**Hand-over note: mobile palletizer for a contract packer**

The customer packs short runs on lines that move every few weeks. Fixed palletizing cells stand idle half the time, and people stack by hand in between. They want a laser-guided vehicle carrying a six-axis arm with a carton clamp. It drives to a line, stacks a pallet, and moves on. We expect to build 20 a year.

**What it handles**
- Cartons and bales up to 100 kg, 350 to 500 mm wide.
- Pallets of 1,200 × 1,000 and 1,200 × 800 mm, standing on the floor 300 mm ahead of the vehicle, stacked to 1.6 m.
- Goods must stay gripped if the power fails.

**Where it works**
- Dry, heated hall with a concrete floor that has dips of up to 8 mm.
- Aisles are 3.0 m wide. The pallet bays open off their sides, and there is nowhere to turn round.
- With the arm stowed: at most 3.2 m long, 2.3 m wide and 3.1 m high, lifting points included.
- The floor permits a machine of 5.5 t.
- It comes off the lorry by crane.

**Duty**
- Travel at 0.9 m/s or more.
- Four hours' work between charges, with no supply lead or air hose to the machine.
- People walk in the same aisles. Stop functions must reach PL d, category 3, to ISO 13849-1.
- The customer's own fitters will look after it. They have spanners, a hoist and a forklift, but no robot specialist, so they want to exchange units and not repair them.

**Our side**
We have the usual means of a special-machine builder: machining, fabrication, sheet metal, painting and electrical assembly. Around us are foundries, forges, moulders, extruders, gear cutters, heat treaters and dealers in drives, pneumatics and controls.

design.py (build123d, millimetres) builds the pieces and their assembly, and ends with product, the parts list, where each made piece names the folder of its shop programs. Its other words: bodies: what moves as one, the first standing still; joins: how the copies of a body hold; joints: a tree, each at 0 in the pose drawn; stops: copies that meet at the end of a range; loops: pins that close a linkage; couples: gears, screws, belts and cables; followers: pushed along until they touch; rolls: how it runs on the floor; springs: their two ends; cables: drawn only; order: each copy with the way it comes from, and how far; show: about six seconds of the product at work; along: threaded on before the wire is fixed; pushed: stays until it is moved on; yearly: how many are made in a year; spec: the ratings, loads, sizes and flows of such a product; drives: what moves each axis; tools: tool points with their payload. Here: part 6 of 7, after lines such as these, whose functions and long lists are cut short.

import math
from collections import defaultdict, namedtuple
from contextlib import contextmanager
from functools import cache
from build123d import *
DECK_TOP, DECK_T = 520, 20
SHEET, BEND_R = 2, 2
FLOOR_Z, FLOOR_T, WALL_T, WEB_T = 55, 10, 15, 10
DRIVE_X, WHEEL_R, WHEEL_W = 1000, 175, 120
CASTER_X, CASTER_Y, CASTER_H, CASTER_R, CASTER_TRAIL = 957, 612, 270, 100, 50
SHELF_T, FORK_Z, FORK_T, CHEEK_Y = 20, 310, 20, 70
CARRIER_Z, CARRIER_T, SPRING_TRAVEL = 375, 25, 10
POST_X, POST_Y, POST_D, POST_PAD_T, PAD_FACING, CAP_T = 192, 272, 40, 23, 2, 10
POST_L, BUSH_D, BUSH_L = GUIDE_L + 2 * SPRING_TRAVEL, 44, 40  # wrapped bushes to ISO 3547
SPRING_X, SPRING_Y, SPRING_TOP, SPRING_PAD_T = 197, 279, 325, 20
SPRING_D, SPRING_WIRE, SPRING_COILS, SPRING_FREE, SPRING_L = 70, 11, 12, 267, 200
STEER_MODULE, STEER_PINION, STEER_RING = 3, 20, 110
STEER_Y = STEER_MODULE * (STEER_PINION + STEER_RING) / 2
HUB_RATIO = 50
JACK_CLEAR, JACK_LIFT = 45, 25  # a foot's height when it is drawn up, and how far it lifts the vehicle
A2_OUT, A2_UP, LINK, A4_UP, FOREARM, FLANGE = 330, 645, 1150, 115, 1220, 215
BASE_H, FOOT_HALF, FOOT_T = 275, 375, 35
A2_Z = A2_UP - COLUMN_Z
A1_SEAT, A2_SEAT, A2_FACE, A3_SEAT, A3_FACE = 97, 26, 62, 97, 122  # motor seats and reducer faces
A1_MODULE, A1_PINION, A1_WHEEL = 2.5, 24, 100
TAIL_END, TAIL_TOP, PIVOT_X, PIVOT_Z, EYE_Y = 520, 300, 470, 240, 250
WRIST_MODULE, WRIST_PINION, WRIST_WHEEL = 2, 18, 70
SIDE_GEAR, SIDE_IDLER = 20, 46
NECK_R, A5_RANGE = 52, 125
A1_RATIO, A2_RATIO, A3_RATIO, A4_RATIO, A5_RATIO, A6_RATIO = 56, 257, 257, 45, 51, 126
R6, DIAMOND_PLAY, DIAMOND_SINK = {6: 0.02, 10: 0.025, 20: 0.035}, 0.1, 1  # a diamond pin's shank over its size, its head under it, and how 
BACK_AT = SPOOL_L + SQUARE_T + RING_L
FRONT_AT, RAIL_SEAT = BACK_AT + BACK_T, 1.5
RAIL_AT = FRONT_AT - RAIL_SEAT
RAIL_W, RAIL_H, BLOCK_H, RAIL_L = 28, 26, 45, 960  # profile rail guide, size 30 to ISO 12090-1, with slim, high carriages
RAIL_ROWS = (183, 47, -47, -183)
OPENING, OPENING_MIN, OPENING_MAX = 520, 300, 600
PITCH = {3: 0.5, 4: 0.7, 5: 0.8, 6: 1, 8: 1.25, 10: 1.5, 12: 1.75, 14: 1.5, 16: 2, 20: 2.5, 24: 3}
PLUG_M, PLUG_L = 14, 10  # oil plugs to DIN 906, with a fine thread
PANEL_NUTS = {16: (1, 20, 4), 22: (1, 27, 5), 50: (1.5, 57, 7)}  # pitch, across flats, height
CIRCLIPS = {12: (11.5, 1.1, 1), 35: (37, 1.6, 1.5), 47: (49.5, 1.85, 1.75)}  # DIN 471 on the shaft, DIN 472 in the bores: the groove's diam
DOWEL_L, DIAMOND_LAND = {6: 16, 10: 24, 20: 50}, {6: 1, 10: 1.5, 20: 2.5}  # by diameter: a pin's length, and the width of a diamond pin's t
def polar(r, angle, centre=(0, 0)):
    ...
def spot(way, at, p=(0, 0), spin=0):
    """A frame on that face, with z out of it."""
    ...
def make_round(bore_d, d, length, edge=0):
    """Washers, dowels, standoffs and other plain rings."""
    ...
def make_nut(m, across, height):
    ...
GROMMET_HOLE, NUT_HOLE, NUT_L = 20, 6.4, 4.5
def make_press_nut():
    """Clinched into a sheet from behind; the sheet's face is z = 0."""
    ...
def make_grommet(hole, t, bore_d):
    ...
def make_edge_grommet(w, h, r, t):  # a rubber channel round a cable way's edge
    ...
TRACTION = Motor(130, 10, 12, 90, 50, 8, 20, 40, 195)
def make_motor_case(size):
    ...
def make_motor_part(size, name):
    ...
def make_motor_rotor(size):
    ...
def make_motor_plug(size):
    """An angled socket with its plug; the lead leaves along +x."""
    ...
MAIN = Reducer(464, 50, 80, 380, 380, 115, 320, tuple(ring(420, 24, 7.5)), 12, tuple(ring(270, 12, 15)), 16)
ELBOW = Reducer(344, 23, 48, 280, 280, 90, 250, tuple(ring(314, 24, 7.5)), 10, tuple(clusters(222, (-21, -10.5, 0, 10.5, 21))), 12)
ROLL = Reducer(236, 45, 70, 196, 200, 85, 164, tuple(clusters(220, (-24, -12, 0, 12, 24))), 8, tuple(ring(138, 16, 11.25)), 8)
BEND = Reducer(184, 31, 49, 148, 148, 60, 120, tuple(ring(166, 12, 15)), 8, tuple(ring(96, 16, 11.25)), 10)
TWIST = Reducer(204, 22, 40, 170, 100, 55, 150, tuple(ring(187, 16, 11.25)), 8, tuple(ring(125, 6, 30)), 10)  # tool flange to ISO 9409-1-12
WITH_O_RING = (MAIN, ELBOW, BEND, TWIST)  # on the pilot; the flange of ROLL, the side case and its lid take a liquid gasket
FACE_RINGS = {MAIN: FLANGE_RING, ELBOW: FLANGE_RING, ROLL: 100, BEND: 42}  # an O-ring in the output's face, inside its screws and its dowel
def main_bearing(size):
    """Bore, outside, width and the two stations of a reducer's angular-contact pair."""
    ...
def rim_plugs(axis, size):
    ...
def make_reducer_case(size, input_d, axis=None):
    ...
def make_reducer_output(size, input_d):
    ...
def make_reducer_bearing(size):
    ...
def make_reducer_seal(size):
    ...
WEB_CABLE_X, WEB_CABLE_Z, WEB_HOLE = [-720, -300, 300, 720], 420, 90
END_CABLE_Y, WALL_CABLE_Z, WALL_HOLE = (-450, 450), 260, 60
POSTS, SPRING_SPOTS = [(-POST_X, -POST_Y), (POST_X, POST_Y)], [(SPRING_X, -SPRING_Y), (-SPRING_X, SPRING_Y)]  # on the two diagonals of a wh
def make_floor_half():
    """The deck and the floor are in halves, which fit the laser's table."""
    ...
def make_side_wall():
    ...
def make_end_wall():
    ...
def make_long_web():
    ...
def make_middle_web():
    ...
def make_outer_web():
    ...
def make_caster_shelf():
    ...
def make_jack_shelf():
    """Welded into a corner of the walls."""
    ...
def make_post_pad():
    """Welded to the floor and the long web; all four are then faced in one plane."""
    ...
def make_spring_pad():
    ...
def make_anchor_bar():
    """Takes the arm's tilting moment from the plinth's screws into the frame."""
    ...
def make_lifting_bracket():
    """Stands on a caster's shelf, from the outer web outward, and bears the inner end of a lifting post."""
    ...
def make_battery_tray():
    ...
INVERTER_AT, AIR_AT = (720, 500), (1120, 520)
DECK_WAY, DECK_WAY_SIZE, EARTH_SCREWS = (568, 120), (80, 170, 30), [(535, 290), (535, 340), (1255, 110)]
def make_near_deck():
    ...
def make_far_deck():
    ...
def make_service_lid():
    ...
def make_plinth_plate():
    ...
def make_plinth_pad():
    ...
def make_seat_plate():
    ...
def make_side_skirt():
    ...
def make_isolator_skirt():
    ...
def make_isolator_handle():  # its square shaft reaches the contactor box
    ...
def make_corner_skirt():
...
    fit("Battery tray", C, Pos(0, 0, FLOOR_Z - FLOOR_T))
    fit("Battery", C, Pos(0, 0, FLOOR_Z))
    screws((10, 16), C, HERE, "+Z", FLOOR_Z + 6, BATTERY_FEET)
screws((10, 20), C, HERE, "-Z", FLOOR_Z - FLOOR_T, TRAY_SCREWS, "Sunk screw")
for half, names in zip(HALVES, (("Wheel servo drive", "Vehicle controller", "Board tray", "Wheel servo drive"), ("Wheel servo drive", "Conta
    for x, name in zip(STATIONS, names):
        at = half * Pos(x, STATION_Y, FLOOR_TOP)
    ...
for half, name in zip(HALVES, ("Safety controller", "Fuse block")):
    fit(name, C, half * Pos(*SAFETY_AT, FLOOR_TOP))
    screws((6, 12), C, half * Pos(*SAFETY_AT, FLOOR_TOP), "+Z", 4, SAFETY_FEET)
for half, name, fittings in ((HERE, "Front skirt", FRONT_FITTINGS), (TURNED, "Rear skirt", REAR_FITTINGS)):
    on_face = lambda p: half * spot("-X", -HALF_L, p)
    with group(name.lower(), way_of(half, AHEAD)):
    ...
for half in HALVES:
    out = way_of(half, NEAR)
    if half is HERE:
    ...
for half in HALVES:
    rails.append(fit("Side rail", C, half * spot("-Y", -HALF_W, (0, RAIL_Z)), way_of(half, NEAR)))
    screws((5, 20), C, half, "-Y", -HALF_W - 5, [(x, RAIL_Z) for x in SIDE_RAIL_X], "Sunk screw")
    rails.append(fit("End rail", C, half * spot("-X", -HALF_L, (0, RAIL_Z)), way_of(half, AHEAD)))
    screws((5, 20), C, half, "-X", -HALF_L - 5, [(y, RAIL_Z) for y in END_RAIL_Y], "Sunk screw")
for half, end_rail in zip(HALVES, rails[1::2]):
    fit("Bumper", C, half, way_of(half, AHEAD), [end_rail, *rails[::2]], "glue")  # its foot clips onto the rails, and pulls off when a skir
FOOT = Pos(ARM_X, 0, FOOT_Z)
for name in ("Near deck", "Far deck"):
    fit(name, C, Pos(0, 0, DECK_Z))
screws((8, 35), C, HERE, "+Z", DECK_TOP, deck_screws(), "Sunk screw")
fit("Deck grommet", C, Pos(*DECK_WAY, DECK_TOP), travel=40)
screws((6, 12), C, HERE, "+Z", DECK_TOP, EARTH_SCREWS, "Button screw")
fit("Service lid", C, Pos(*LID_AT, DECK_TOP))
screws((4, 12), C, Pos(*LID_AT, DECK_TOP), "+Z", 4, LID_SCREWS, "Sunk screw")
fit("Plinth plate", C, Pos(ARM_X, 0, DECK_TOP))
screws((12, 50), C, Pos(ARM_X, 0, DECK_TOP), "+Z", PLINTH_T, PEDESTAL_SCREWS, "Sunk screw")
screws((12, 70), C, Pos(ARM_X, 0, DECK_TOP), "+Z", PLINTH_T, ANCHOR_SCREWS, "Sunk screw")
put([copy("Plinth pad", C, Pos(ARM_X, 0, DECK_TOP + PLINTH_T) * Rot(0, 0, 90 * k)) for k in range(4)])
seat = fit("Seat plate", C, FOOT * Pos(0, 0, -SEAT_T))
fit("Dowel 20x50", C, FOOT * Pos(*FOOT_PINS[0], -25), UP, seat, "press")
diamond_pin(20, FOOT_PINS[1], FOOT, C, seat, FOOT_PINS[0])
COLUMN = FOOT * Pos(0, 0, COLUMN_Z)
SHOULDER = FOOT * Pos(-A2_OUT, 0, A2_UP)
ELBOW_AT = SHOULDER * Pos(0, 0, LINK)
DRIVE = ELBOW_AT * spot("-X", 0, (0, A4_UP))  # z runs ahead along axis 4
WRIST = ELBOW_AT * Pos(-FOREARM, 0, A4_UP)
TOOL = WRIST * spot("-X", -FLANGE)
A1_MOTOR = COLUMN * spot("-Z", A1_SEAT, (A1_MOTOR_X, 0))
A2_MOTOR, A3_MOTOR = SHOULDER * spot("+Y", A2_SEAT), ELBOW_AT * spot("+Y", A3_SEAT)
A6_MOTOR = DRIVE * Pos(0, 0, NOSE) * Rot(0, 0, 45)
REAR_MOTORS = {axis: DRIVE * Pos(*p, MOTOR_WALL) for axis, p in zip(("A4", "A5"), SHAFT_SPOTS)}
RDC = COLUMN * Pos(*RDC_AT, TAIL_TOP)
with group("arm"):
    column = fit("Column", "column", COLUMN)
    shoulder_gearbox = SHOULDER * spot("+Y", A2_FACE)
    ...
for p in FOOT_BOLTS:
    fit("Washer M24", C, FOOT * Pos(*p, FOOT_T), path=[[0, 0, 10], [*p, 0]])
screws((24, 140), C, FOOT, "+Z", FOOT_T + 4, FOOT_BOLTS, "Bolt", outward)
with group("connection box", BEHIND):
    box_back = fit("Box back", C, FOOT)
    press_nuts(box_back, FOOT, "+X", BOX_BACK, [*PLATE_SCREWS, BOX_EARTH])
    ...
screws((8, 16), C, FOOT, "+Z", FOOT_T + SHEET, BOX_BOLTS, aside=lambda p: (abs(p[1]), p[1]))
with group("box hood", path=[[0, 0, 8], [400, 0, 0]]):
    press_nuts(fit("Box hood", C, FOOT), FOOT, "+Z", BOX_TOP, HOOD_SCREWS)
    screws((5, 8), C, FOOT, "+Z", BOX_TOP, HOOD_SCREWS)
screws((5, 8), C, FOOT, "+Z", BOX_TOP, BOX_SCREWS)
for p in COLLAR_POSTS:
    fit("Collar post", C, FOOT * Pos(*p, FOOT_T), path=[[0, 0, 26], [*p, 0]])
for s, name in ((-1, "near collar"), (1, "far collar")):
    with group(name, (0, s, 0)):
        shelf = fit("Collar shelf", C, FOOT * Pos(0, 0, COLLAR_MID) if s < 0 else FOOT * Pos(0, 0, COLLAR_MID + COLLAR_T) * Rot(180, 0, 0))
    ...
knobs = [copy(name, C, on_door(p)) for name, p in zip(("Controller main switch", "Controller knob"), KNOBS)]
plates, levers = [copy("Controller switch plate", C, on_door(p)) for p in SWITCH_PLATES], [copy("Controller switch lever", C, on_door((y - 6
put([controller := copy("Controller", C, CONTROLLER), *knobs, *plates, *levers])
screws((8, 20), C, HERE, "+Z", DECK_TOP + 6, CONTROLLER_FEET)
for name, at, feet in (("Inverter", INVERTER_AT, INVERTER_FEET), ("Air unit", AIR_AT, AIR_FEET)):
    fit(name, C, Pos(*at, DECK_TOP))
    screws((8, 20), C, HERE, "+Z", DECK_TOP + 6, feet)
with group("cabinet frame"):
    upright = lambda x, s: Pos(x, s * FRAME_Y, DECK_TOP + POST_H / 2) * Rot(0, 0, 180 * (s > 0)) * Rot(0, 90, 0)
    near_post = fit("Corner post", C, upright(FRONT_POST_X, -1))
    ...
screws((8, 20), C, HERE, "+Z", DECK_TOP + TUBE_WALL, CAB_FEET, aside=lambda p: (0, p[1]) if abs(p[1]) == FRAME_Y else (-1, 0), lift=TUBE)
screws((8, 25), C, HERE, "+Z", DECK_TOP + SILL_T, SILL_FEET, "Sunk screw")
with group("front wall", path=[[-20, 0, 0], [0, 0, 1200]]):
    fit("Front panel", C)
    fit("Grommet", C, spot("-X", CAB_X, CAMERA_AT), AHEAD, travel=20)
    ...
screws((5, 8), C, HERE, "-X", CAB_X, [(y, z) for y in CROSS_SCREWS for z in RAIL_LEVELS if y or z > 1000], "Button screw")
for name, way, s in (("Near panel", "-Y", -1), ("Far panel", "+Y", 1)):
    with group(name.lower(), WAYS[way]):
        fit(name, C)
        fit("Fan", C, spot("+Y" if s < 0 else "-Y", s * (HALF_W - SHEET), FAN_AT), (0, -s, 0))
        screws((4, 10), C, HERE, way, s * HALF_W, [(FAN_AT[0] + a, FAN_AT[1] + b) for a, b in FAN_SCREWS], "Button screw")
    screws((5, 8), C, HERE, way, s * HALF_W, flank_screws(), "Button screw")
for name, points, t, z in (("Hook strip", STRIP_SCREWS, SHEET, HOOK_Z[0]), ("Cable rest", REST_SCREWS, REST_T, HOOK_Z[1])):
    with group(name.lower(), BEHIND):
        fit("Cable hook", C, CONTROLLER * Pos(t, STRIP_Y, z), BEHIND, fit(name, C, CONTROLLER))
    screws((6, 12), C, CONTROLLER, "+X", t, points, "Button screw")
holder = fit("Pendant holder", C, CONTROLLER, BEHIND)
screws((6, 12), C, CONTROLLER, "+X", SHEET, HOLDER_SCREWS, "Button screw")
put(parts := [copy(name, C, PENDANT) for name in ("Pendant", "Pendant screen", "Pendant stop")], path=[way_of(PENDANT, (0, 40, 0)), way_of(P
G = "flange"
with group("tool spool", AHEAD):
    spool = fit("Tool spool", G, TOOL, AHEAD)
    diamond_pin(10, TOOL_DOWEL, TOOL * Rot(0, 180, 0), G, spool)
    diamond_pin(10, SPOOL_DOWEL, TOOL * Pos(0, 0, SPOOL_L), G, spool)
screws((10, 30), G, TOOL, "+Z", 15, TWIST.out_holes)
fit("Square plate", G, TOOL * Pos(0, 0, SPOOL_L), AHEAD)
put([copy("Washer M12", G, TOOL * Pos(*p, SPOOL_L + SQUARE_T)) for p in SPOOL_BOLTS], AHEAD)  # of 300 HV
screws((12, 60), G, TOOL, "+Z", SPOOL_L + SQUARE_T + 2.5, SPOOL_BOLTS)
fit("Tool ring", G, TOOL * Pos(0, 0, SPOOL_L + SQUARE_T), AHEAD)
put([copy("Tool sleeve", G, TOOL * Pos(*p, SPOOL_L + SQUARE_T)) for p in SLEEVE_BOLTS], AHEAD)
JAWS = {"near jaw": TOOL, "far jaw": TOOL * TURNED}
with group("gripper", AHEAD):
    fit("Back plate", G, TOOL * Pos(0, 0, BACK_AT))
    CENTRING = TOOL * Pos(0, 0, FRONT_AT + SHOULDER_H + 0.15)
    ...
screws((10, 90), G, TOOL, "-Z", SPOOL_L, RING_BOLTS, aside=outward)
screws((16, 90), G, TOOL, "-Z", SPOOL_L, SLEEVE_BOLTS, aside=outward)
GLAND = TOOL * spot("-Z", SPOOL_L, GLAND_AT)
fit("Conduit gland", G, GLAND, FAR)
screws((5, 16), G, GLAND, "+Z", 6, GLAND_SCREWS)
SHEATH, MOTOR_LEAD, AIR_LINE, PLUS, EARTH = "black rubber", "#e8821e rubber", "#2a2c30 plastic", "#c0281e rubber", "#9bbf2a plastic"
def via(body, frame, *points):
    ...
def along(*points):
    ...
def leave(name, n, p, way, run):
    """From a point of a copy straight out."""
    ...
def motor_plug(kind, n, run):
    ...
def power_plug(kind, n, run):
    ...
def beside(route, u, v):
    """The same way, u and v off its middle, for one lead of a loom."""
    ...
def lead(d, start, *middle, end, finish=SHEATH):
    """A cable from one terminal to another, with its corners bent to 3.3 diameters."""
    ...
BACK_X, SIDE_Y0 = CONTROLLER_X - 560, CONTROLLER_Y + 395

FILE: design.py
HANK = [(x - s, SIDE_Y0 + 14, z) for x in (1220, 1080, 940) for s, z in ((0, 620), (70, 620), (70, 1400), (140, 1400))]  # five metres of the pendant's lead hang beside the controller
lead(8, leave("Pendant", 1, (109, 240, 0), DOWN, 30), along((1220, SIDE_Y0 + 14, 1360), *HANK), end=along((800, SIDE_Y0, 1200), (800, SIDE_Y0 + 45, 1200)))
on_earth_screw = lambda n, z: along((*EARTH_SCREWS[n], DECK_TOP + 1), (*EARTH_SCREWS[n], z))
lead(7, on_earth_screw(1, 600), end=along((INVERTER_AT[0] - 150, EARTH_SCREWS[1][1], 600)), finish=EARTH)
lead(7, on_earth_screw(0, 700), along((520, 140, 720), (100, 140, 720)), end=via(C, FOOT, (BOX_BACK + 0.8, *BOX_EARTH), (BOX_BACK + 150, *BOX_EARTH)), finish=EARTH)
lead(5, on_earth_screw(2, 660), along((1290, 45, 680)), end=via("door", HERE, (DOOR_X - SHEET - STUD_H, *DOOR_STUD), (DOOR_X - 60, *DOOR_STUD)), finish=EARTH)
lead(26, along((BACK_X, -110, 700), (100, -110, 700)), end=leave("Base socket", 1, (0, 0, 70), UP, 120))
lead(10, along((BACK_X, -70, 660), (620, -70, 660), (480, 10, 660), (100, 10, 660)), end=leave("Base socket", 2, (0, 0, 70), UP, 120))
lead(8, along((BACK_X, -70, 720), (640, -70, 720), (500, 60, 720), (100, 85, 700)), end=leave("Base socket", 3, (-14, 0, 70), UP, 120))
lead(10, along((AIR_AT[0], AIR_AT[1] - 205, 655), (AIR_AT[0], 165, 655), (100, 165, 680)), end=leave("Base socket", 3, (14, 0, 70), UP, 120), finish=AIR_LINE)

# ---- Arm: up the hollow first axis, round the column's tail, and through the link arm to the elbow's connector
RISER = via(C, FOOT, (300, 0, 150), (0, 0, 150), (0, 0, 300)) + via("column", COLUMN, (0, 0, 125))
WELL = via("column", COLUMN, (0, 0, 125), (0, 0, 395), (10, 106, 395), (20, 106, 215), (350, 106, 215), (350, 80, 85))
LOOM = via("column", COLUMN, (350, 80, 160), (350, 80, 85), (330, -80, 85), (470, -110, 105), (560, 20, 115), (PIVOT_X, 230, 115))
LOOM += via("column", LOOM_ARM, (PIVOT_X, 320, -29), (PIVOT_X, LOOM_OUT, -29), (-190, LOOM_OUT, -29)) + via("column", COLUMN, (-A2_OUT, LOOM_OUT, A2_Z))
LOOM += via("link arm", SHOULDER, (0, LINK_EXIT_Y, 0), (0, LINK_EXIT_Y, LINK_EXIT_Z), (LINK_EXIT_X + 35, LINK_EXIT_Y, LINK_EXIT_Z))
# Over the elbow the loom lies in a loop of 1.1 m behind the forearm, from the connector to the loom clamp; 0.85 m of it wraps round the link arm's head at the axis's rear limit
ELBOW_LOOP = via("link arm", SHOULDER, *[(x, LINK_EXIT_Y, LINK_EXIT_Z) for x in (LINK_EXIT_X - 8, -255)])
ELBOW_LOOP += via("forearm", ELBOW_AT, (-370, 340, 140), (-650, 360, 160), (-650, 215, 160), (-380, 215, 140), (LOOM_AT[0], 165, LOOM_Z - 27), (LOOM_AT[0], -20, LOOM_Z - 27))
STRANDS = {"A3": (14, 7.2, 7.2), "A4": (12, -6.5, 6.5), "A5": (12, -6.5, -6.5), "A6": (12, 6.5, -6.5), "air": (10, 0, 16.5), "valves": (7, 0, -15)}  # diameter and place in the loom
RESOLVER_STRANDS = {"A3": (15, 0), "A4": (-15, 0), "A5": (13, 14), "A6": (-13, 14)}
on_forearm = lambda *points: via("forearm", ELBOW_AT, *points)
in_base = lambda n, u, v: leave("Base socket", n, (u, v, -30), DOWN, 40)


def over_motor(y, z, x, plug):
    """Through the clamp above the elbow's motor to a motor at the forearm's rear."""
    end = motor_plug("Wrist", plug, 300 - x)
    return end + on_forearm((x - 55, -140, 95), (90, y, z), (-125, y, z), (-190, y - 12, -30))


ELBOW_ENDS = {  # motor lead and resolver lead, from their plugs
    "A3": (power_plug("Main", 3, 92), motor_plug("Main", 3, 100)),
    "A4": (over_motor(-140, 154, 235, 4), over_motor(-153, 152, 250, 3)),
    "A5": (over_motor(-140, 168, 250, 5), over_motor(-153, 170, 265, 6)),
    "A6": (motor_plug("Wrist", 1, 40.5) + on_forearm((-300, 80, 59), (-255, 50, 62), (-215, 0, 62), (-215, -160, 62), (-215, -160, -45)), motor_plug("Wrist", 2, 24) + on_forearm((-320, -68, 150), (-228, -40, 85), (-228, -150, 85), (-228, -150, -40)))}
for name, y, z in (("air", -12, 97), ("valves", 12, 112)):
    ELBOW_ENDS[name] = (on_forearm((REEL_X + REEL_D / 2, 150, z + 10), (TOOL_WAY[0], 150, z), (TOOL_WAY[0], 30, z), (-190, 0, z - 20), (-190, -165, z - 20), (-195, -165, -45)),)
# From the reel, which pays out 1.3 m with the fourth and sixth axes at their limits, through the four guides to the gland; there the two lines leave the conduit
GUIDED = [stop for body, points in (("wrist", NECK_GUIDES), ("swing", SWING_GUIDES)) for stop in via(body, WRIST, *[(x, GUIDE_SEAT + GUIDE_HIGH, z) for x, z in points])]
lead(CONDUIT_D, on_forearm(*[(REEL_X - REEL_D / 2 - run, REEL_Y + REEL_W / 2, A4_UP) for run in (0, 30)]), GUIDED, end=leave("Conduit gland", 1, (0, 0, 10), UP, GLAND_L), finish=AIR_LINE)
for name, y, finish in (("air", -3.5, AIR_LINE), ("valves", 5, SHEATH)):
    lead(STRANDS[name][0], leave("Valve block", 1, (40, y, 20), (1, 0, 0), GLAND_AT[0] - VALVE_AT[0] - 40), end=via(G, GLAND, (0, y, 10)), finish=finish)
for k, (name, (d, u, v)) in enumerate(STRANDS.items()):
    start = in_base(1, *polar(13, 60 * k)) if k < 4 else in_base(3, 14 if name == "air" else -14, 0)
    loom = beside(RISER[:-1] + WELL + LOOM[2:], u, v)
    lead(d, start, end=loom[::-1], finish=AIR_LINE if name == "air" else SHEATH)
    lead(d, beside(ELBOW_LOOP, u, v), end=ELBOW_ENDS[name][0], finish=MOTOR_LEAD)
lead(14, in_base(1, *polar(13, 240)), beside(RISER, 21, 0), end=power_plug("Main", 1, 77) + via("column", COLUMN, (-22, -106, 440), (-22, -10, 440)))
lead(14, in_base(1, *polar(13, 300)), beside(RISER, -21, 0), end=power_plug("Main", 2, 48) + via("column", COLUMN, (-182, -85, 205), (-30, -85, 205)))
lead(8, in_base(2, 0, 0), beside(RISER, -14, -18), via("column", COLUMN, (20, -108, 160), (262, -98, 190), (285, -20, 200), (440, -40, 215), (440, -130, 230), (424, -130, 345)), end=leave("Converter socket", 1, (0, 0, 26), UP, 1)[:1])
lead(6, leave("Converter socket", 1, (0, 0, -14), DOWN, 24), end=leave("Resolver board", 1, (30, RESOLVER_PLUGS[-1][1], 1.6), UP, 1)[:1])
for k, (name, p) in enumerate(zip(("A1", "A2", *RESOLVER_STRANDS), RESOLVER_PLUGS)):
    u, v = polar(8, 210 - 60 * k if k < 3 else 60 * k + 150)
    start = via("column", RDC, (*p, 11.6), (*p, 60), (u, v, 60), (u, v, -85))
    if name == "A1":
        lead(6, start, end=motor_plug("Main", 1, 45) + via("column", COLUMN, (38, -112, 225), (262, -104, 225), (290, -30, 225)))
    elif name == "A2":
        lead(6, start, end=motor_plug("Main", 2, 35) + via("column", COLUMN, (-220, -62, 190), (0, -62, 190), (50, -110, 205), (262, -104, 208), (290, -40, 212)))
    else:
        lead(6, start, end=beside(LOOM, *RESOLVER_STRANDS[name])[::-1])
        lead(6, beside(ELBOW_LOOP, *RESOLVER_STRANDS[name]), end=ELBOW_ENDS[name][1], finish=MOTOR_LEAD)
AIR_RUNS = [[(-280, 28)], [(-230, 28), (-230, 135)], [(-260, -28), (-260, -165), (280, -165)], [(-230, -28), (-230, -135)]]  # from the valve block, along the back plate
for port, run in zip(under_cylinders(CYLINDER_PORTS), AIR_RUNS):
    lead(6, via(G, TOOL, *[(*p, BACK_AT - 24) for p in (*run, port)]), end=via(G, TOOL, (*port, FRONT_AT)), finish=AIR_LINE)


# ================================================================ What each piece is
WHITE, GREY, ORANGE, BLACK = "#e6e6e4 paint", "#a9abab paint", "#ee8a1e paint", "#232426 paint"
PLATE, MILD, IRON, ALLOY, CAST_ALLOY, GEAR_STEEL = "mild steel S235", "steel DC01", "ductile iron", "aluminium 6061-T6", "aluminium A356", "alloy steel 42CrMo4"
CASE_STEEL = "case-hardening steel 16MnCr5"
MADE = [
    (PLATE, GREY, "Floor half, Long web, Side wall, End wall, Middle web, Outer web, Caster shelf, Post pad, Spring pad, Guide tube, Anchor bar, Lifting bracket, Battery tray, Fork plate, Fork cheek, Cheek heel, Carrier, Plinth plate"),
    (PLATE, WHITE, "Near deck, Far deck, Service lid, Plinth pad, Seat plate, Corner post, Door post, Cross rail, Flank rail, Lintel, Sill, Door stop"),
    (PLATE, BLACK, "Collar shelf, Collar top near, Collar top far, Collar upper web, Collar lower web, Collar gusset, Collar post"),
    (PLATE, ORANGE, "Fork loop, Fork foot, Stop block"),
    (PLATE, "zinc steel", "Post cap, Spring seat, Lock tongue"),
    (GEAR_STEEL, "steel", "Cable tube"),
    (MILD, WHITE, "Side skirt, Corner skirt, Scanner skirt, Front skirt, Rear skirt, Roof, Near panel, Far panel, Front panel, Duct, Door, Camera bracket"),
    (MILD, GREY, "Pendant holder, Cable rest, Hook strip, Board tray"),
    (PLATE, GREY, "Cable hook"),
    (MILD, ORANGE, "Box hood, Box back"),
    (MILD, BLACK, "Converter tray, Converter lid, Box plate"),
    (IRON, ORANGE, "Base, Column, Link arm, Wrist housing, Swing body"),
    (CAST_ALLOY, ORANGE, "Forearm"),
    (ALLOY, ORANGE, "Gear case, Wrist cover, Side case, Side lid, Tool spool, Square plate, Tool ring, Tool sleeve, Back plate, End bar, Slide bar, Jaw shim, Rod lug, Jaw, Jaw foot"),
    (ALLOY, "aluminium", "Side rail, End rail"),
    (GEAR_STEEL, "steel", "Steering pinion, Cross shaft, Idler pin, Connecting shaft, A5 tube, Coupling sleeve, Reducing sleeve, Balancer pin"),
    (CASE_STEEL, "steel", "Centre shaft, A1 pinion, A1 centre gear, A4 pinion, A5 pinion, A4 wheel, A5 wheel, Side gear, Idler gear"),
    (GEAR_STEEL, "chrome", "Lifting post"),
    ("spring steel", "blackened steel", "Wheel spring"),
    ("rubber", "#e07d18 rubber", "Jaw pad"),
    ("FR4", "green plastic", "Stop relay board, Resolver board"),
    (PLATE, GREY, "Jack shelf"),
    (MILD, WHITE, "Isolator skirt"),
    (PLATE, BLACK, "Track floor, Stop track"),
    (PLATE, ORANGE, "Gauge post"),
    (GEAR_STEEL, ORANGE, "Clamp segment, Stop slider"),
    (GEAR_STEEL, "steel", "Pinion spacer, Centring pinion, Pinion post, Seal track"),
    (ALLOY, ORANGE, "Rail end plate, Loom arm, Guide arm, Guide plate"),
]
PIECES = {name: {"folder": name.lower().replace(" ", "_"), "material": material, "finish": finish} for material, finish, names in MADE for name in names.split(", ")}


def thread(m, frame, way, at, points, depth, male=False):
    return [{"male": male, "d": m, "pitch": PITCH[m], "from": xyz(frame * spot(way, at, p)), "to": xyz(frame * spot(way, at, p), (0, 0, -depth))} for p in points]


def tapped(m, way, at, points, depth):
    return thread(m, HERE, way, at, points, depth)


def stud(m, length):
    return thread(m, HERE, "+Z", 0, [(0, 0)], length, male=True)


def barrel(m, male=True):
    """The fine thread of a panel fitting, or of its nut."""
    return [{"male": male, "d": m, "pitch": PANEL_NUTS[m][0], "from": [0, 0, 0], "to": [0, 0, -12 if male else PANEL_NUTS[m][2]]}]


def four_studs(hole):
    return thread(4, HERE, "+Z", 0, inset_studs(hole), 8, male=True)


OWN_MATERIAL = {"seal": "rubber", "O-ring": "rubber", "tyre": "TPU", "rim": "cast iron", "contact": "copper", "stator": "copper", "plug": "PA6", "knob": "PA6", "lever": "PA6"}


def buy(what, parts, material="steel"):
    """One bought unit: each of its parts with finish, grams and threads."""
    for name, (finish, grams, *threads) in parts.items():
        PIECES[name] = {"bought": what, "finish": finish, "material": OWN_MATERIAL.get(name.split()[-1], material), "grams": grams, **({"threads": sum(threads, [])} if threads else {})}


PIECES["Collar post"]["threads"] = [{"male": True, "d": 16, "pitch": 2, "from": [0, 0, -5], "to": [0, 0, -24]}]
PIECES["Base"]["threads"] = tapped(16, "+Z", FOOT_T, COLLAR_POSTS, FOOT_T)
PAINTED_OVER = "Screw M8x25, Screw M8x30, Screw M8x40, Screw M10x40, Screw M10x45, Screw M10x60, Screw M12x55, Screw M12x90, Screw M16x60, Screw M20x25, Bolt M16x40, Button screw M5x14, Button screw M6x35, Button screw M8x35, Button screw M8x60"
for name, (standard, m, length) in SCREWS.items():
    PIECES[name] = {"bought": f"{standard} M{m}x{length}", "finish": ORANGE if name in PAINTED_OVER.split(", ") else "blackened steel" if standard in ("ISO4762", "ISO4017") else "zinc steel"}
for name, what in {"Washer M12": "ISO7089 M12", "Washer M16": "ISO7089 M16", "Washer M24": "ISO7089 M24", "Nut M4": "ISO4032 M4", "Nut M6": "ISO4032 M6", "Nut M16": "ISO4032 M16", "Dowel 20x50": "ISO2338 20x50", "Dowel 10x24": "ISO2338 10x24", "Standoff": "STANDOFF M3x10"}.items():
    PIECES[name] = {"bought": what}
for d, grams in zip(DOWEL_L, (3, 11, 92)):
    buy(f"diamond locating pin {d} x {DOWEL_L[d]}, hardened, shank r6, head ground to {d - DIAMOND_PLAY:g}", {f"Diamond pin {d}x{DOWEL_L[d]}": ("steel", grams)})
for size in ("6001", "6004", "6005"):
    PIECES.update({f"Bearing {size} {race}": {"bought": "BEARING " + size} for race in ("inner", "outer")})
buy("double-row angular-contact ball bearing 3202-2RS, 15 x 35 x 16", {"Bearing 3202 inner": ("steel", 26), "Bearing 3202 outer": ("steel", 42)})
buy("ball bearing 61809-2RS, 45 x 58 x 7", {"Bearing 61809 inner": ("steel", 17), "Bearing 61809 outer": ("steel", 23)})
for m, grams in zip(PANEL_NUTS, (4, 9, 45)):
    buy(f"panel nut M{m} x {PANEL_NUTS[m][0]}", {f"Panel nut M{m}": ("nickel", grams, barrel(m, False))}, "brass")
buy("modular connector, keyed: four motors, four resolvers, air and valve signals", {"Elbow connector": ("black plastic", 190)}, "PA6")
buy("cable clamp 30, polyamide", {"Cable clamp": ("black plastic", 12)}, "PA6")
buy("self-clinching nut M5 for 2 mm sheet", {"Press nut": ("zinc steel", 1, tapped(5, "+Z", 0, [(0, 0)], NUT_L))})
for name, hole, grams in (("Grommet", GROMMET_HOLE, 3), ("Wall grommet", WALL_HOLE, 18), ("Web grommet", WEB_HOLE, 22)):
    buy(f"cable grommet for a {hole} hole", {name: ("black rubber", grams)}, "rubber")
buy("grommet strip for 20 plate", {"Deck grommet": ("black rubber", 45)}, "rubber")
buy("grommet strip for 2 sheet", {"Duct grommet": ("black rubber", 40)}, "rubber")
buy("end grommet for an 85 x 3 tube", {"Tube bush": ("black rubber", 16)}, "rubber")
buy("cable bush for a 90 hole", {"Entry bush": ("black rubber", 60)}, "rubber")
for name, size, grams in (("Shaft seal", "85 x 100 x 9", 35), ("Swivel seal", "50 x 62 x 7", 14), ("Sleeve seal", "35 x 47 x 7", 10), ("Pinion seal", "20 x 30 x 7", 5)):
    buy(f"radial shaft seal {size}, FKM", {name: ("black rubber", grams)}, "rubber")
buy("oil plug DIN 906 M14 x 1.5", {"Oil plug": (ORANGE, 10, stud(PLUG_M, PLUG_L))})
PIECES["Oil plug"]["material"] = "steel"
buy("mastering gauge cartridge M10 with its cap", {"Gauge cartridge": (ORANGE, 22, stud(10, 15))})
for size, grams in zip(CIRCLIPS, (0.5, 3.5, 6)):
    buy(f"circlip DIN {471 if size == 12 else 472} {size} x {CIRCLIPS[size][2]}", {f"Circlip {size}": ("blackened steel", grams)}, "spring steel")
    PIECES[f"Circlip {size}"]["flexible"] = True
for name, size, grams in (("Shim 12", "12 x 18 x 0.5", 0.6), ("Shim 25", "25 x 35 x 0.5", 1.8)):
    buy(f"shim ring DIN 988 {size}", {name: ("steel", grams)})
buy("PTFE-lined thrust washer 12 x 24 x 1.5", {"Thrust washer": ("bronze", 4)})
buy("PTFE-lined plain bush 16 x 18 x 15", {"Pinion bush": ("bronze", 6)})
buy("hardened rack, module 2, 16 x 20, cut and tapped to order", {"Rack": ("blackened steel", 420, tapped(6, "+Z", BLOCK_H, RACK_SCREWS, RACK_W))})
buy("saddle clamp 54 for a loom, polyamide, with rubber liner", {"Loom clamp": ("black plastic", 20)}, "PA6")
buy("spring reel with rotary union and slip ring, and 1.9 m of corrugated conduit 21 round an air line and a signal lead", {"Hose reel": ("black plastic", 2400)}, "PA6")
buy("sliding guide for conduit 21, with ball insert and M8 stud", {"Conduit guide": ("black plastic", 40, stud(8, 10))}, "PA6")
buy("flanged gland for conduit 21, with swivel and trumpet", {"Conduit gland": ("black plastic", 30)}, "PA6")
buy("weld-on earthing stud M6 x 12 with a contact flange of 16", {"Earth stud": ("steel", 7, thread(6, HERE, "+Z", STUD_H, [(0, 0)], STUD_H - STUD_FLANGE, male=True))})
for m, grams in ((6, 3), (10, 12), (16, 41)):
    buy(f"large washer ISO 7093 M{m}", {f"Large washer M{m}": ("zinc steel", grams)})
buy("needle bearing HK1210, 12 x 16 x 10", {"Needle bearing": ("steel", 5)})
for name, grams in {"Key 6x6x25": 7, "Key 6x4x18": 3, "Key 6x4x14": 2, "Key 4x4x10": 1, "Key 4x4x20": 2}.items():
    buy(f"parallel key DIN 6885-{3 if '6x4' in name else 1} A {name[4:]}", {name: ("steel", grams)})
for kind, what, paint, kilos in (("Main", "AC servomotor 400 V 5.5 kW 26 Nm, 65 Nm peak, to 5000 rpm, 180 flange, oil-tight, with 24 V brake and resolver", ORANGE, 24),
                                 ("Wrist", "AC servomotor 400 V 2.5 kW 8 Nm, 22 Nm peak, to 6000 rpm, 120 flange, with 24 V brake and resolver", ORANGE, 9),
                                 ("Traction", "AC servomotor 80 V 3 kW 9.5 Nm, 130 flange, with 24 V brake and resolver", BLACK, 10)):
    shares = {"case": (paint, 200), "rotor": ("steel", 230), "stator": ("copper", 410), "bearing": ("steel", 15), "brake": ("blackened steel", 100), "resolver": ("brass", 14), "plug": ("black plastic", 8)}
    shares |= {"power plug": ("black plastic", 450 // kilos)} if kind != "Wrist" else {}
    shares |= {"O-ring": ("black rubber", 0.125), "seal": ("black rubber", 0.5)} if kind == "Main" else {}
    buy(what, {f"{kind} motor {part}": (finish, share * kilos) for part, (finish, share) in shares.items()})
for axis, size, what, kilos, shaft in (("A1", MAIN, f"hollow cycloidal reducer {A1_RATIO}:1, 5 kNm; tilting moment 20 kNm, 39 in a stop", 80, 5500), ("A2", MAIN, f"cycloidal reducer {A2_RATIO}:1, 6 kNm", 88, 2100), ("A3", ELBOW, f"cycloidal reducer {A3_RATIO}:1, 5.6 kNm", 52, 1600),
                                ("A4", ROLL, f"hollow cycloidal reducer {A4_RATIO}:1, 1.3 kNm", 18, 780), ("A5", BEND, f"cycloidal reducer {A5_RATIO}:1, 1.3 kNm", 8, 330), ("A6", TWIST, f"cycloidal reducer {A6_RATIO}:1, 0.8 kNm", 8, 130),
                                ("Hub", HUB, f"planetary wheel hub gearbox {HUB_RATIO}:1, 1.5 t", 14, 630)):
    inside, outside, width, _ = main_bearing(size)
    ports = [thread(PLUG_M, place, "+Z", 0, [(0, 0)], 12) for place in rim_plugs(axis, size)]
    buy(what, {f"{axis} reducer case": (ORANGE if axis != "Hub" else BLACK, 390 * kilos, *ports), f"{axis} reducer output": ("steel", 480 * kilos, tapped(size.out_m, "-Z", 0, size.out_holes, 2 * size.out_m)),
               f"{axis} reducer input": ("steel", shaft), f"{axis} reducer bearing": ("steel", round(0.005 * (outside ** 2 - inside ** 2) * width, -1)), f"{axis} reducer seal": ("black rubber", 3 * kilos),
               **({f"{axis} reducer O-ring": ("black rubber", size.pilot // 50)} if size in WITH_O_RING else {}),
               **({f"{axis} reducer face O-ring": ("black rubber", FACE_RINGS[size] / 50)} if size in FACE_RINGS else {})})
buy("lapped pair of Zerol bevel gears, module 2.5, 30 teeth", {"A5 bevel pinion": ("steel", 330), "A5 bevel wheel": ("steel", 230)})
buy("Zerol mitre gear, module 2, 23 teeth, lapped in pairs", {"Mitre gear": ("steel", 65)})
buy("hydropneumatic balancer cylinder with accumulator and bushed eyes, 70 bore, 340 stroke, 35 to 90 bar", {"Balancer barrel": (BLACK, 31000), "Balancer rod": ("chrome", 6000)})
buy("polyurethane end stop buffer 40 x 30, M8 stud", {"Buffer": ("white plastic", 55, stud(8, 12))}, "TPU")
buy("rubber buffer 26 x 10, M8 stud", {"Rail buffer": ("black rubber", 14, stud(8, 12))}, "rubber")
buy("polyurethane spring bar 45 x 25, 95 Shore A, cut to length", {"Stop buffer": ("#8a4b1c rubber", 75)}, "TPU")
buy("twin-wheel swivel castor 200, polyurethane, 2 t", {"Caster plate": ("zinc steel", 3600), "Caster fork": ("zinc steel", 5400), "Caster wheels": ("#8a4b1c plastic", 11000)})
buy("drive wheel 350 x 120, polyurethane on cast iron, 2.5 t", {"Wheel rim": ("cast iron", 17000), "Wheel tyre": ("#8a4b1c rubber", 3600)})
buy("slewing ring bearing 336 with outer teeth, module 3, 110 teeth", {"Slewing ring inner": ("steel", 6800), "Slewing ring outer": ("steel", 8200, tapped(10, "+Z", 45, RING_OUTER_BOLTS, 20))})
buy("servo gear motor 80 V 0.75 kW, 50:1 planetary, with brake and absolute encoder", {"Steering motor case": (BLACK, 5600), "Steering motor shaft": ("steel", 300)})
buy(f"linear shaft {POST_D} h6 x {POST_L}, hardened, ground and hard chromed, faced and tapped M16 at both ends", {"Guide post": ("chrome", 3500, tapped(16, "-Z", 0, [(0, 0)], 32), tapped(16, "+Z", POST_L, [(0, 0)], 32))})
buy(f"PTFE-lined plain bush ISO 3547, {POST_D} x {BUSH_D} x {BUSH_L}", {"Guide bush": ("bronze", 80)})
buy("swivel eye bolt M24, grade 10, 3.2 t in any direction", {"Eye bolt": ("chrome", 780, stud(24, 36))})
buy("electric levelling cylinder, motor 80 V 0.3 kW, self-locking screw, 40 kN, 70 stroke, with its drive, load sensor, CAN, and two-channel safety switches for drawn up and for down under load", {"Jack case": (BLACK, 10500), "Jack ram": ("zinc steel", 4050)})
buy("LiFePO4 battery 80 V 400 Ah with management on CAN, shunt, fuse, protection, thermistors, a 350 A socket and a signal socket", {"Battery": ("#2f4f7a paint", 350000)})
buy("servo drive 80 V 120 A peak, CAN, safe torque off, brake output", {"Wheel servo drive": ("aluminium", 3200)}, "aluminium")
buy("vehicle controller 24 V with navigation, CAN and wireless link; each output limited to 2 A", {"Vehicle controller": (BLACK, 2800)}, "aluminium")
buy("safety controller 24 V, category 4, PL e: pulsed two-channel inputs, monitored manual reset, contactor feedback, eight safe outputs with off-delay, safe fieldbus", {"Safety controller": ("#e3c21a plastic", 900)}, "PC")
buy("battery switch box 80 V 400 A: main fuse, a fuse for each branch, isolator, precharge and two contactors with 24 V coils and mirror contacts", {"Contactor box": (GREY, 6500)})

buy("lockable door-coupling handle for the isolator, with its 8 mm shaft", {"Isolator handle": ("#d81e1e plastic", 240, barrel(22))}, "PA6")
buy("DC converter 80 V to 24 V 40 A, with a 5 mA enable input", {"DC converter": ("aluminium", 3000)}, "aluminium")
buy("distribution block 24 V 60 A with six fuse holders", {"Fuse block": ("dark grey plastic", 450)}, "PA6")
buy("three-phase inverter 80 V to 400 V 20 kVA, with its own input contactor and precharge, 24 V enable, transformer, breakers and insulation monitor", {"Inverter": (GREY, 140000)})
buy("compressor 400 V 0.75 kW on a 16 l tank, 8 bar, with safety valve, filter and regulator set to 6 bar", {"Air unit": ("dark grey paint", 32000)})
buy("filter fan 24 V 12 W", {"Fan": ("black plastic", 900, tapped(4, "-Z", 0, FAN_SCREWS, 10))}, "ABS")
buy("safety edge, rubber, two-channel, made to length", {"Bumper": ("black rubber", 3800)}, "rubber")
buy("safety laser scanner 270 degrees, 24 V", {"Scanner base": ("light grey plastic", 300), "Scanner head": ("black plastic", 90)}, "PC")
buy("emergency stop button 22 mm, two break contacts", {"Stop button": ("#d81e1e plastic", 60, barrel(22))}, "PC")
buy("LED signal lamp 24 V 2 W", {"Corner lamp": ("white plastic", 25, barrel(16))}, "PC")
buy("push button 16 mm", {"Start button": ("black plastic", 12, barrel(16))}, "PC")
buy("key switch 16 mm", {"Key switch": ("chrome", 40, barrel(16))}, "zinc")
buy("panel buzzer 24 V 16 mm", {"Buzzer": ("light grey plastic", 10, barrel(16))}, "ABS")
buy("wireless aerial 2.4 and 5 GHz", {"Aerial": ("black plastic", 20, barrel(16))}, "ABS")
buy("puck aerial 2.4 and 5 GHz", {"Roof aerial": ("light grey plastic", 45, barrel(16))}, "ABS")
buy("infrared docking sensor 24 V 16 mm", {"Docking sensor": ("black plastic", 15, barrel(16))}, "ABS")
buy("touch display 7 inch 24 V", {"Display": ("light grey plastic", 700, four_studs(DISPLAY_HOLE))}, "PC")
buy("battery meter 24 V", {"Door meter": ("grey plastic", 200, four_studs(METER_HOLE))}, "PC")
buy("service socket under a flap", {"Service socket": ("light grey plastic", 350, four_studs(FLAP_HOLE))}, "PC")
buy("charging contact plate 80 V 200 A, with fuse, a pilot contact for the charger's data, and a contactor that keeps it dead until docked", {"Charging plate": ("dark grey plastic", 500, four_studs(CHARGER_HOLE)), "Charging contact": ("nickel", 100)}, "PA6")
buy("heavy-duty socket and plug 50 mm, keyed", {"Base socket": (BLACK, 400, barrel(50))}, "aluminium")
buy("M23 data socket and plug, keyed", {"Converter socket": ("nickel", 70, barrel(22))}, "zinc")
buy("weld-on hinge 14 mm", {"Hinge pin leaf": (WHITE, 70), "Hinge eye leaf": (WHITE, 45)})
buy("quarter-turn cam lock with detent", {"Lock case": ("light grey paint", 110, barrel(22)), "Lock cam": ("zinc steel", 50, tapped(6, "-Z", -TONGUE_AT - 3.5, [(0, 0)], 12))}, "zinc")
buy("3D camera 24 V", {"Camera": ("aluminium", 1200, tapped(5, "+Y", 62, [(-50, -35), (-50, 25)], 12))}, "aluminium")
buy("robot controller 3 x 400 V 13.5 kVA: computer, six servo amplifiers, brake resistor, safety board with safe stops, safe range and speed monitoring and safe fieldbus, main switch and fuses",
    {"Controller": ("#cfd1d0 paint", 149000, tapped(6, "+X", 0, HOLDER_SCREWS + REST_SCREWS + STRIP_SCREWS, 12)), "Controller main switch": ("black plastic", 120), "Controller knob": ("#e8962a plastic", 120),
     "Controller switch plate": ("black plastic", 80), "Controller switch lever": ("#d81e1e plastic", 30)})
buy("teach pendant 24 V with stop button", {"Pendant": ("#2b2c2e plastic", 950), "Pendant screen": ("#dfe3e6 plastic", 130), "Pendant stop": ("#d81e1e plastic", 20)}, "ABS")
rail_threads = lambda inner: [tapped(8, "-Z", 0, [(x, 0) for x in rail_taps(inner)], 17), *[tapped(8, way, s * RAIL_L / 2, [(0, RAIL_H / 2)], 14) for way, s in (("+X", 1), ("-X", -1))]]
buy("profile rail guide, size 30, tapped from below and at its ends to order, with two slim, high carriages",
    {"Outer rail": ("blackened steel", 4500, *rail_threads(False)), "Inner rail": ("blackened steel", 4500, *rail_threads(True)), "Carriage": ("blackened steel", 880, tapped(8, "+Z", BLOCK_H, BLOCK_SCREWS, 12))})
buy("tandem air cylinder 63 x 150, 10 bar, with position switches",
    {"Cylinder barrel": ("aluminium", 2900, tapped(8, "-Z", 0, CYLINDER_SCREWS, 12)), "Cylinder rod": ("chrome", 1100, tapped(10, "+X", JAW_X + LUG_X, [(0, ROD_Z)], 18))}, "aluminium")
buy("valve block 24 V: two 5/3 valves, switched together, centre exhausted, with pilot check valves and throttles", {"Valve block": ("aluminium", 600)}, "aluminium")


# ================================================================ How it moves
def joint(name, on, frame, axis, span=None, moves=None, kind="hinge", **more):
    return {"name": name, "type": kind, "on": on, "moves": moves or name, "at": xyz(frame), "axis": list(axis), **({"range": list(span)} if span else {}), **more}


def couple(follows, drive, ratio, a, b, **more):
    return {"follows": follows, "drive": drive, "ratio": ratio, "between": [a, b], **more}


def reduced(follows, drive, ratio, axis, n=1):
    return couple(follows, drive, ratio, f"{axis} reducer input-{n}", f"{axis} reducer output-{n}", unit=True)


def drive_of(name, kind, n, rated, peak, speed, **more):
    return {"joint": name, "by": [f"{kind} motor case-{n}", f"{kind} motor {'shaft' if kind == 'Steering' else 'rotor'}-{n}"], "rated": rated, "peak": peak, "speed": speed, "brake": True, **more}


JAW_RANGE = ((OPENING_MIN - OPENING) / 2, (OPENING_MAX - OPENING) / 2)
# The arm's ranges are the controller's, which also keeps the tool off the deck and the cabinet. The vehicle travels only with the arm stowed, and the arm works only with the vehicle lifted on its jacks.
# The safety controller enforces both, and safe speed monitoring holds the first axis to 20 degrees a second over the last 20 degrees of its range.
JOINTS = [
    joint("A1", C, COLUMN, UP, (-185, 185), "column"), joint("A2", "column", SHOULDER * Pos(0, A2_FACE, 0), NEAR, (-50, 85), "link arm"), joint("A3", "link arm", ELBOW_AT * Pos(0, A3_FACE, 0), NEAR, (-210, 65), "forearm"),
    joint("A4", "forearm", roll, AHEAD, (-350, 350), "wrist"), joint("A5", "wrist", WRIST, FAR, (-A5_RANGE, A5_RANGE), "swing"), joint("A6", "swing", TOOL, AHEAD, (-350, 350), "flange"),
    *[joint(jaw, G, frame * Pos(0, RAIL_ROWS[0], RAIL_AT + 20), way_of(frame, (1, 0, 0)), JAW_RANGE, kind="slide") for jaw, frame in JAWS.items()],
    joint("A1 centre gear", "column", COLUMN, UP), joint("A1 rotor", "column", A1_MOTOR, UP), joint("A2 rotor", "column", A2_MOTOR, NEAR), joint("A3 rotor", "forearm", A3_MOTOR, NEAR),
    joint("A4 input", "forearm", roll, AHEAD), *[joint(axis + " rotor", "forearm", frame, AHEAD) for axis, frame in REAR_MOTORS.items()], joint("A6 rotor", "forearm", A6_MOTOR, AHEAD),
    joint("A5 tube", "forearm", DRIVE * Pos(0, 0, TUBE_FROM + 6), AHEAD), joint("A5 input", "wrist", bend, FAR),
    joint("A6 first shaft", "swing", FIRST_CROSS * Pos(0, 0, 50), FAR), joint("A6 idler", "swing", IDLER * Pos(0, 0, SIDE_GEAR_Y + SIDE_GEAR_W / 2), FAR), joint("A6 second shaft", "swing", SECOND_CROSS * Pos(0, 0, 50), FAR), joint("A6 input", "swing", twist, AHEAD),
    joint("balancer", "column", eye(pivot), FAR), joint("balancer rod", "balancer", eye(pivot) * Pos(455, 0, 0), BALANCER_WAY, (-4, 335), kind="slide"),
    joint("centring pinion", G, CENTRING, AHEAD), joint("A1 stop", C, FOOT * Pos(0, 0, COLLAR_TOP + COLLAR_T), UP, (-TRAIL, TRAIL)),
    joint("door", C, Pos(*HINGE_AT, HINGE_Z[0]), DOWN, (0, DOOR_SWING), after={"lock": 90}), joint("lock", "door", LOCK, AHEAD, (0, 90), holds_by=["Lock cam-1", "Lock case-1"]),
]
WRIST_GEARS = -WRIST_WHEEL / WRIST_PINION
# Each rotor follows its own axis here. In truth the wrist's bevel pairs are differentials: the tube turns by A4 - 51 A5, and the sixth rotor by A4 + A5 - 126 A6
COUPLES = [
    reduced("A1 centre gear", "A1", -A1_RATIO, "A1"), couple("A1 rotor", "A1 centre gear", -A1_WHEEL / A1_PINION, "A1 pinion-1", "A1 centre gear-1"),
    couple("A2 rotor", "A2", -A2_RATIO, "A2 reducer input-1", "A2 reducer case-1", unit=True), couple("A3 rotor", "A3", A3_RATIO, "A3 reducer input-1", "A3 reducer output-1", unit=True),
    reduced("A4 input", "A4", A4_RATIO, "A4"), couple("A4 rotor", "A4 input", WRIST_GEARS, "A4 pinion-1", "A4 wheel-1"),
    reduced("A5 input", "A5", A5_RATIO, "A5"), couple("A5 tube", "A5 input", -1, "A5 bevel pinion-1", "A5 bevel wheel-1"), couple("A5 rotor", "A5 tube", WRIST_GEARS, "A5 pinion-1", "A5 wheel-1"),
    reduced("A6 input", "A6", A6_RATIO, "A6"), couple("A6 second shaft", "A6 input", -1, "Mitre gear-3", "Mitre gear-4"),
    couple("A6 idler", "A6 second shaft", -SIDE_GEAR / SIDE_IDLER, "Idler gear-1", "Side gear-2"), couple("A6 first shaft", "A6 idler", -SIDE_IDLER / SIDE_GEAR, "Side gear-1", "Idler gear-1"),
    couple("A6 rotor", "A6 first shaft", 1, "Mitre gear-1", "Mitre gear-2"),
    couple("centring pinion", "near jaw", round(math.degrees(1 / RACK_R), 4), "Centring pinion-1", "Rack-1"), couple("far jaw", "centring pinion", round(math.radians(RACK_R), 5), "Rack-2", "Centring pinion-1"),
]
# Rated torque: the motor's, times the ratio, times an efficiency of 0.7 to 0.9.
# At full reach with 100 kg the shoulder carries 9.9 kNm, of which the balancer takes 6.6 (25 kN on a lever of 262); the elbow carries 4.5, the fourth axis 1.0 and the fifth 1.1.
# A jaw closes on 2 x 2916 mm2 at 6 bar, 3.1 kN after friction: at a friction of 0.5 the two hold 100 kg three times over.
DRIVES = [
    drive_of("A1", "Main", 1, 4100, 9300, 123), drive_of("A2", "Main", 2, 5600, 14000, 115), drive_of("A3", "Main", 3, 5600, 12000, 112),
    drive_of("A4", "Wrist", 2, 1200, 2500, 179), drive_of("A5", "Wrist", 3, 1300, 2500, 172, **{"with": "A4"}), drive_of("A6", "Wrist", 1, 700, 1400, 219, **{"with": "A5"}),  # the sixth turns with A4 too
    *[{"joint": jaw, "by": [f"Cylinder barrel-{n}", f"Cylinder rod-{n}"], "rated": 3100, "peak": 3500, "speed": 100}  # the check valves shut the air in when power or pressure fails
      for n, jaw in enumerate(JAWS, 1)],
]
STOPS = [{"joint": "door", "at": at, "between": ["Door-1", stop]} for at, stop in ((0, "Door stop-1"), (DOOR_SWING, "Cable rest-1"))] + [{"joint": "lock", "at": at, "between": ["Lock cam-1", "Lock case-1"]} for at in (0, 90)]
STOPS += [{"joint": jaw, "at": at, "between": [f"Cylinder rod-{n}", f"Cylinder barrel-{n}"]} for n, jaw in enumerate(JAWS, 1) for at in JAW_RANGE]
STOPS += [{"joint": "A1 stop", "at": at, "between": ["Stop slider-1", f"Stop buffer-{n}"]} for n, at in enumerate((-TRAIL, TRAIL), 1)]
for n, (name, at) in enumerate(JACKS.items(), 1):
    JOINTS.append(joint(name, C, at * Pos(0, 0, PISTON_Z), DOWN, (0, JACK_CLEAR + JACK_LIFT), kind="slide"))
    DRIVES.append({"joint": name, "by": [f"Jack case-{n}", f"Jack ram-{n}"], "rated": 40000, "peak": 50000, "speed": 8})
    STOPS += [{"joint": name, "at": end, "between": [f"Jack ram-{n}", f"Jack case-{n}"]} for end in (0, JACK_CLEAR + JACK_LIFT)]
SPRINGS, WHEELS = [], []
for n, (end, module) in enumerate(MODULES.items(), 1):
    axle, first = module * Pos(0, 0, WHEEL_R), 2 * n - 1
    JOINTS += [joint(f"{end} suspension", C, module * Pos(*POSTS[0], CARRIER_Z), UP, (-SPRING_TRAVEL, SPRING_TRAVEL), f"{end} carrier", "slide"),
               joint(f"{end} steering", f"{end} carrier", module * Pos(0, 0, RING_Z + 22), UP, (-120, 120), f"{end} fork"), joint(f"{end} steering pinion", f"{end} fork", module * Pos(0, -STEER_Y, FORK_Z), UP),
               joint(f"{end} wheel", f"{end} fork", axle, NEAR), joint(f"{end} wheel rotor", f"{end} fork", axle * Pos(0, CHEEK_Y + CHEEK_T, 0), NEAR)]
    COUPLES += [reduced(f"{end} wheel rotor", f"{end} wheel", HUB_RATIO, "Hub", n), couple(f"{end} steering pinion", f"{end} steering", STEER_RING / STEER_PINION, f"Steering pinion-{n}", f"Slewing ring outer-{n}")]
    DRIVES += [drive_of(f"{end} wheel", "Traction", n, 430, 1000, 330), drive_of(f"{end} steering", "Steering", n, 500, 1000, 45)]
    STOPS += [{"joint": f"{end} suspension", "at": -SPRING_TRAVEL, "between": [f"Guide tube-{first}", PADS[end][0]]}, {"joint": f"{end} suspension", "at": SPRING_TRAVEL, "between": [f"Guide tube-{first}", f"Post cap-{first}"]}]
    SPRINGS += [{"copy": f"Wheel spring-{first + k}", "from": [f"{end} carrier", xyz(module, (*p, SPRING_TOP - SPRING_L))], "to": [C, xyz(module, (*p, SPRING_TOP))]} for k, p in enumerate(SPRING_SPOTS)]
    WHEELS.append([f"{end} wheel", f"Wheel tyre-{n}"])
for n, (name, at) in enumerate(CASTERS.items(), 1):
    JOINTS += [joint(name, C, at * Pos(0, 0, CASTER_H - 30), UP), joint(name + " wheel", name, at * Pos(CASTER_TRAIL, 0, CASTER_R), NEAR)]
    WHEELS.append([name + " wheel", f"Caster wheels-{n}"])


def copies(name, piece):
    return [piece.moved(place) for place in PLACES[name]]


if __name__ == "__main__":
    assembly = Compound(children=[
        *copies("Floor half", make_floor_half()),  # Floor half
        *copies("Long web", make_long_web()),  # Long web
        *copies("Side wall", make_side_wall()),  # Side wall
        *copies("End wall", make_end_wall()),  # End wall
        *copies("Middle web", make_middle_web()),  # Middle web
        *copies("Outer web", make_outer_web()),  # Outer web
        *copies("Caster shelf", make_caster_shelf()),  # Caster shelf
        *copies("Lifting bracket", make_lifting_bracket()),  # Lifting bracket
        *copies("Jack shelf", make_jack_shelf()),  # Jack shelf
        *copies("Anchor bar", make_anchor_bar()),  # Anchor bar
        *copies("Post pad", make_post_pad()),  # Post pad
        *copies("Web grommet", make_grommet(WEB_HOLE, WEB_T, WEB_HOLE - 6)),  # Web grommet
        *copies("Wall grommet", make_grommet(WALL_HOLE, WALL_T, WALL_HOLE - 6)),  # Wall grommet
        *copies("Lifting post", make_lifting_post()),  # Lifting post
        *copies("Large washer M16", make_round(17, 50, 3)),  # Large washer M16
        *copies("Jack case", make_jack_case()),  # Jack case
        *copies("Jack ram", make_jack_ram()),  # Jack ram
        *copies("Caster plate", make_caster_plate()),  # Caster plate
        *copies("Caster fork", make_caster_fork()),  # Caster fork
        *copies("Caster wheels", make_caster_wheels()),  # Caster wheels
        *copies("Fork cheek", make_fork_cheek()),  # Fork cheek
        *copies("Cheek heel", make_cheek_heel()),  # Cheek heel
        *copies("Hub reducer case", make_reducer_case(HUB, 34)),  # Hub reducer case
        *copies("Hub reducer output", make_reducer_output(HUB, 34)),  # Hub reducer output
        *copies("Hub reducer input", make_hub_input()),  # Hub reducer input
        *copies("Hub reducer bearing", make_reducer_bearing(HUB)),  # Hub reducer bearing
        *copies("Hub reducer seal", make_reducer_seal(HUB)),  # Hub reducer seal
        *copies("Traction motor case", make_motor_case(TRACTION)),  # Traction motor case
        *copies("Traction motor rotor", make_motor_rotor(TRACTION)),  # Traction motor rotor
        *copies("Traction motor bearing", make_motor_part(TRACTION, "front bearing")),  # Traction motor bearing
        *copies("Traction motor stator", make_motor_part(TRACTION, "stator")),  # Traction motor stator
        *copies("Traction motor brake", make_motor_part(TRACTION, "brake")),  # Traction motor brake
        *copies("Traction motor resolver", make_motor_part(TRACTION, "resolver")),  # Traction motor resolver
        *copies("Traction motor plug", make_motor_plug("M23")),  # Traction motor plug
        *copies("Traction motor power plug", make_motor_plug("M40")),  # Traction motor power plug
        *copies("Wheel rim", make_wheel_rim()),  # Wheel rim
        *copies("Wheel tyre", make_tyre()),  # Wheel tyre
        *copies("Fork plate", make_fork_plate()),  # Fork plate
        *copies("Steering motor case", make_steering_case()),  # Steering motor case
        *copies("Steering motor shaft", make_steering_shaft()),  # Steering motor shaft
        *copies("Slewing ring inner", make_slewing_inner()),  # Slewing ring inner
        *copies("Slewing ring outer", make_slewing_outer()),  # Slewing ring outer
        *copies("Steering pinion", make_steering_pinion()),  # Steering pinion
        *copies("Carrier", make_carrier()),  # Carrier
        *copies("Guide bush", make_guide_bush()),  # Guide bush
        *copies("Wheel spring", make_wheel_spring()),  # Wheel spring
        *copies("Spring pad", make_spring_pad()),  # Spring pad
        *copies("Spring seat", make_spring_seat()),  # Spring seat
        *copies("Guide tube", make_guide_tube()),  # Guide tube
        *copies("Post cap", make_post_cap()),  # Post cap
        *copies("Guide post", make_guide_post()),  # Guide post
        *copies("Battery tray", make_battery_tray()),  # Battery tray
        *copies("Battery", make_battery()),  # Battery
        *copies("Wheel servo drive", make_unit("Wheel servo drive", 9)),  # Wheel servo drive
        *copies("Vehicle controller", make_unit("Vehicle controller")),  # Vehicle controller
        *copies("Board tray", make_board_tray()),  # Board tray
        *copies("Standoff", make_round(3, 4.2, 10)),  # Standoff
        *copies("Stop relay board", make_stop_relay_board()),  # Stop relay board
        *copies("Contactor box", make_contactor_box()),  # Contactor box
        *copies("DC converter", make_unit("DC converter", 12)),  # DC converter
        *copies("Safety controller", make_safety_controller()),  # Safety controller
        *copies("Fuse block", make_fuse_block()),  # Fuse block
        *copies("Front skirt", make_front_skirt()),  # Front skirt
        *copies("Start button", make_panel_part(16, 20, 8, 30)),  # Start button
        *copies("Panel nut M16", make_nut(16, *PANEL_NUTS[16][1:])),  # Panel nut M16
        *copies("Key switch", make_panel_part(16, 26, 16, 35)),  # Key switch
        *copies("Aerial", make_aerial()),  # Aerial
        *copies("Buzzer", make_panel_part(16, 28, 4, 25)),  # Buzzer
        *copies("Display", make_inset(*DISPLAY_HOLE, 5, 40, screen=8)),  # Display
        *copies("Nut M4", make_nut(4, 7, 3.2)),  # Nut M4
        *copies("Rear skirt", make_rear_skirt()),  # Rear skirt
        *copies("Charging contact", make_charging_contact()),  # Charging contact

        *copies("Charging plate", make_charging_plate()),  # Charging plate
        *copies("Service socket", make_inset(*FLAP_HOLE, 4, 60)),  # Service socket
        *copies("Side skirt", make_side_skirt()),  # Side skirt
        *copies("Docking sensor", make_panel_part(16, 20, 5, 30)),  # Docking sensor
        *copies("Isolator skirt", make_isolator_skirt()),  # Isolator skirt
        *copies("Isolator handle", make_isolator_handle()),  # Isolator handle
        *copies("Stop button", make_stop_button()),  # Stop button
        *copies("Corner skirt", make_corner_skirt()),  # Corner skirt
        *copies("Panel nut M22", make_nut(22, *PANEL_NUTS[22][1:])),  # Panel nut M22
        *copies("Corner lamp", make_lamp()),  # Corner lamp
        *copies("Scanner skirt", make_scanner_skirt()),  # Scanner skirt
        *copies("Press nut", make_press_nut()),  # Press nut
        *copies("Scanner base", make_scanner_base()),  # Scanner base
        *copies("Scanner head", make_scanner_head()),  # Scanner head
        *copies("Grommet", make_grommet(GROMMET_HOLE, SHEET, 8)),  # Grommet
        *copies("Eye bolt", make_eye_bolt()),  # Eye bolt
        *copies("Side rail", make_side_rail()),  # Side rail
        *copies("End rail", make_end_rail()),  # End rail
        *copies("Bumper", make_bumper()),  # Bumper
        *copies("Near deck", make_near_deck()),  # Near deck
        *copies("Far deck", make_far_deck()),  # Far deck
        *copies("Deck grommet", make_edge_grommet(*DECK_WAY_SIZE, DECK_T)),  # Deck grommet
        *copies("Service lid", make_service_lid()),  # Service lid
        *copies("Plinth plate", make_plinth_plate()),  # Plinth plate
        *copies("Plinth pad", make_plinth_pad()),  # Plinth pad
        *copies("Seat plate", make_seat_plate()),  # Seat plate
        *copies("Dowel 20x50", make_round(0, 20, 50, 1)),  # Dowel 20x50
        *copies("Column", make_column()),  # Column
        *copies("Shaft seal", make_shaft_seal()),  # Shaft seal
        *copies("A1 reducer case", make_reducer_case(MAIN, 122, "A1")),  # A1 reducer case
        *copies("A1 reducer output", make_reducer_output(MAIN, 122)),  # A1 reducer output
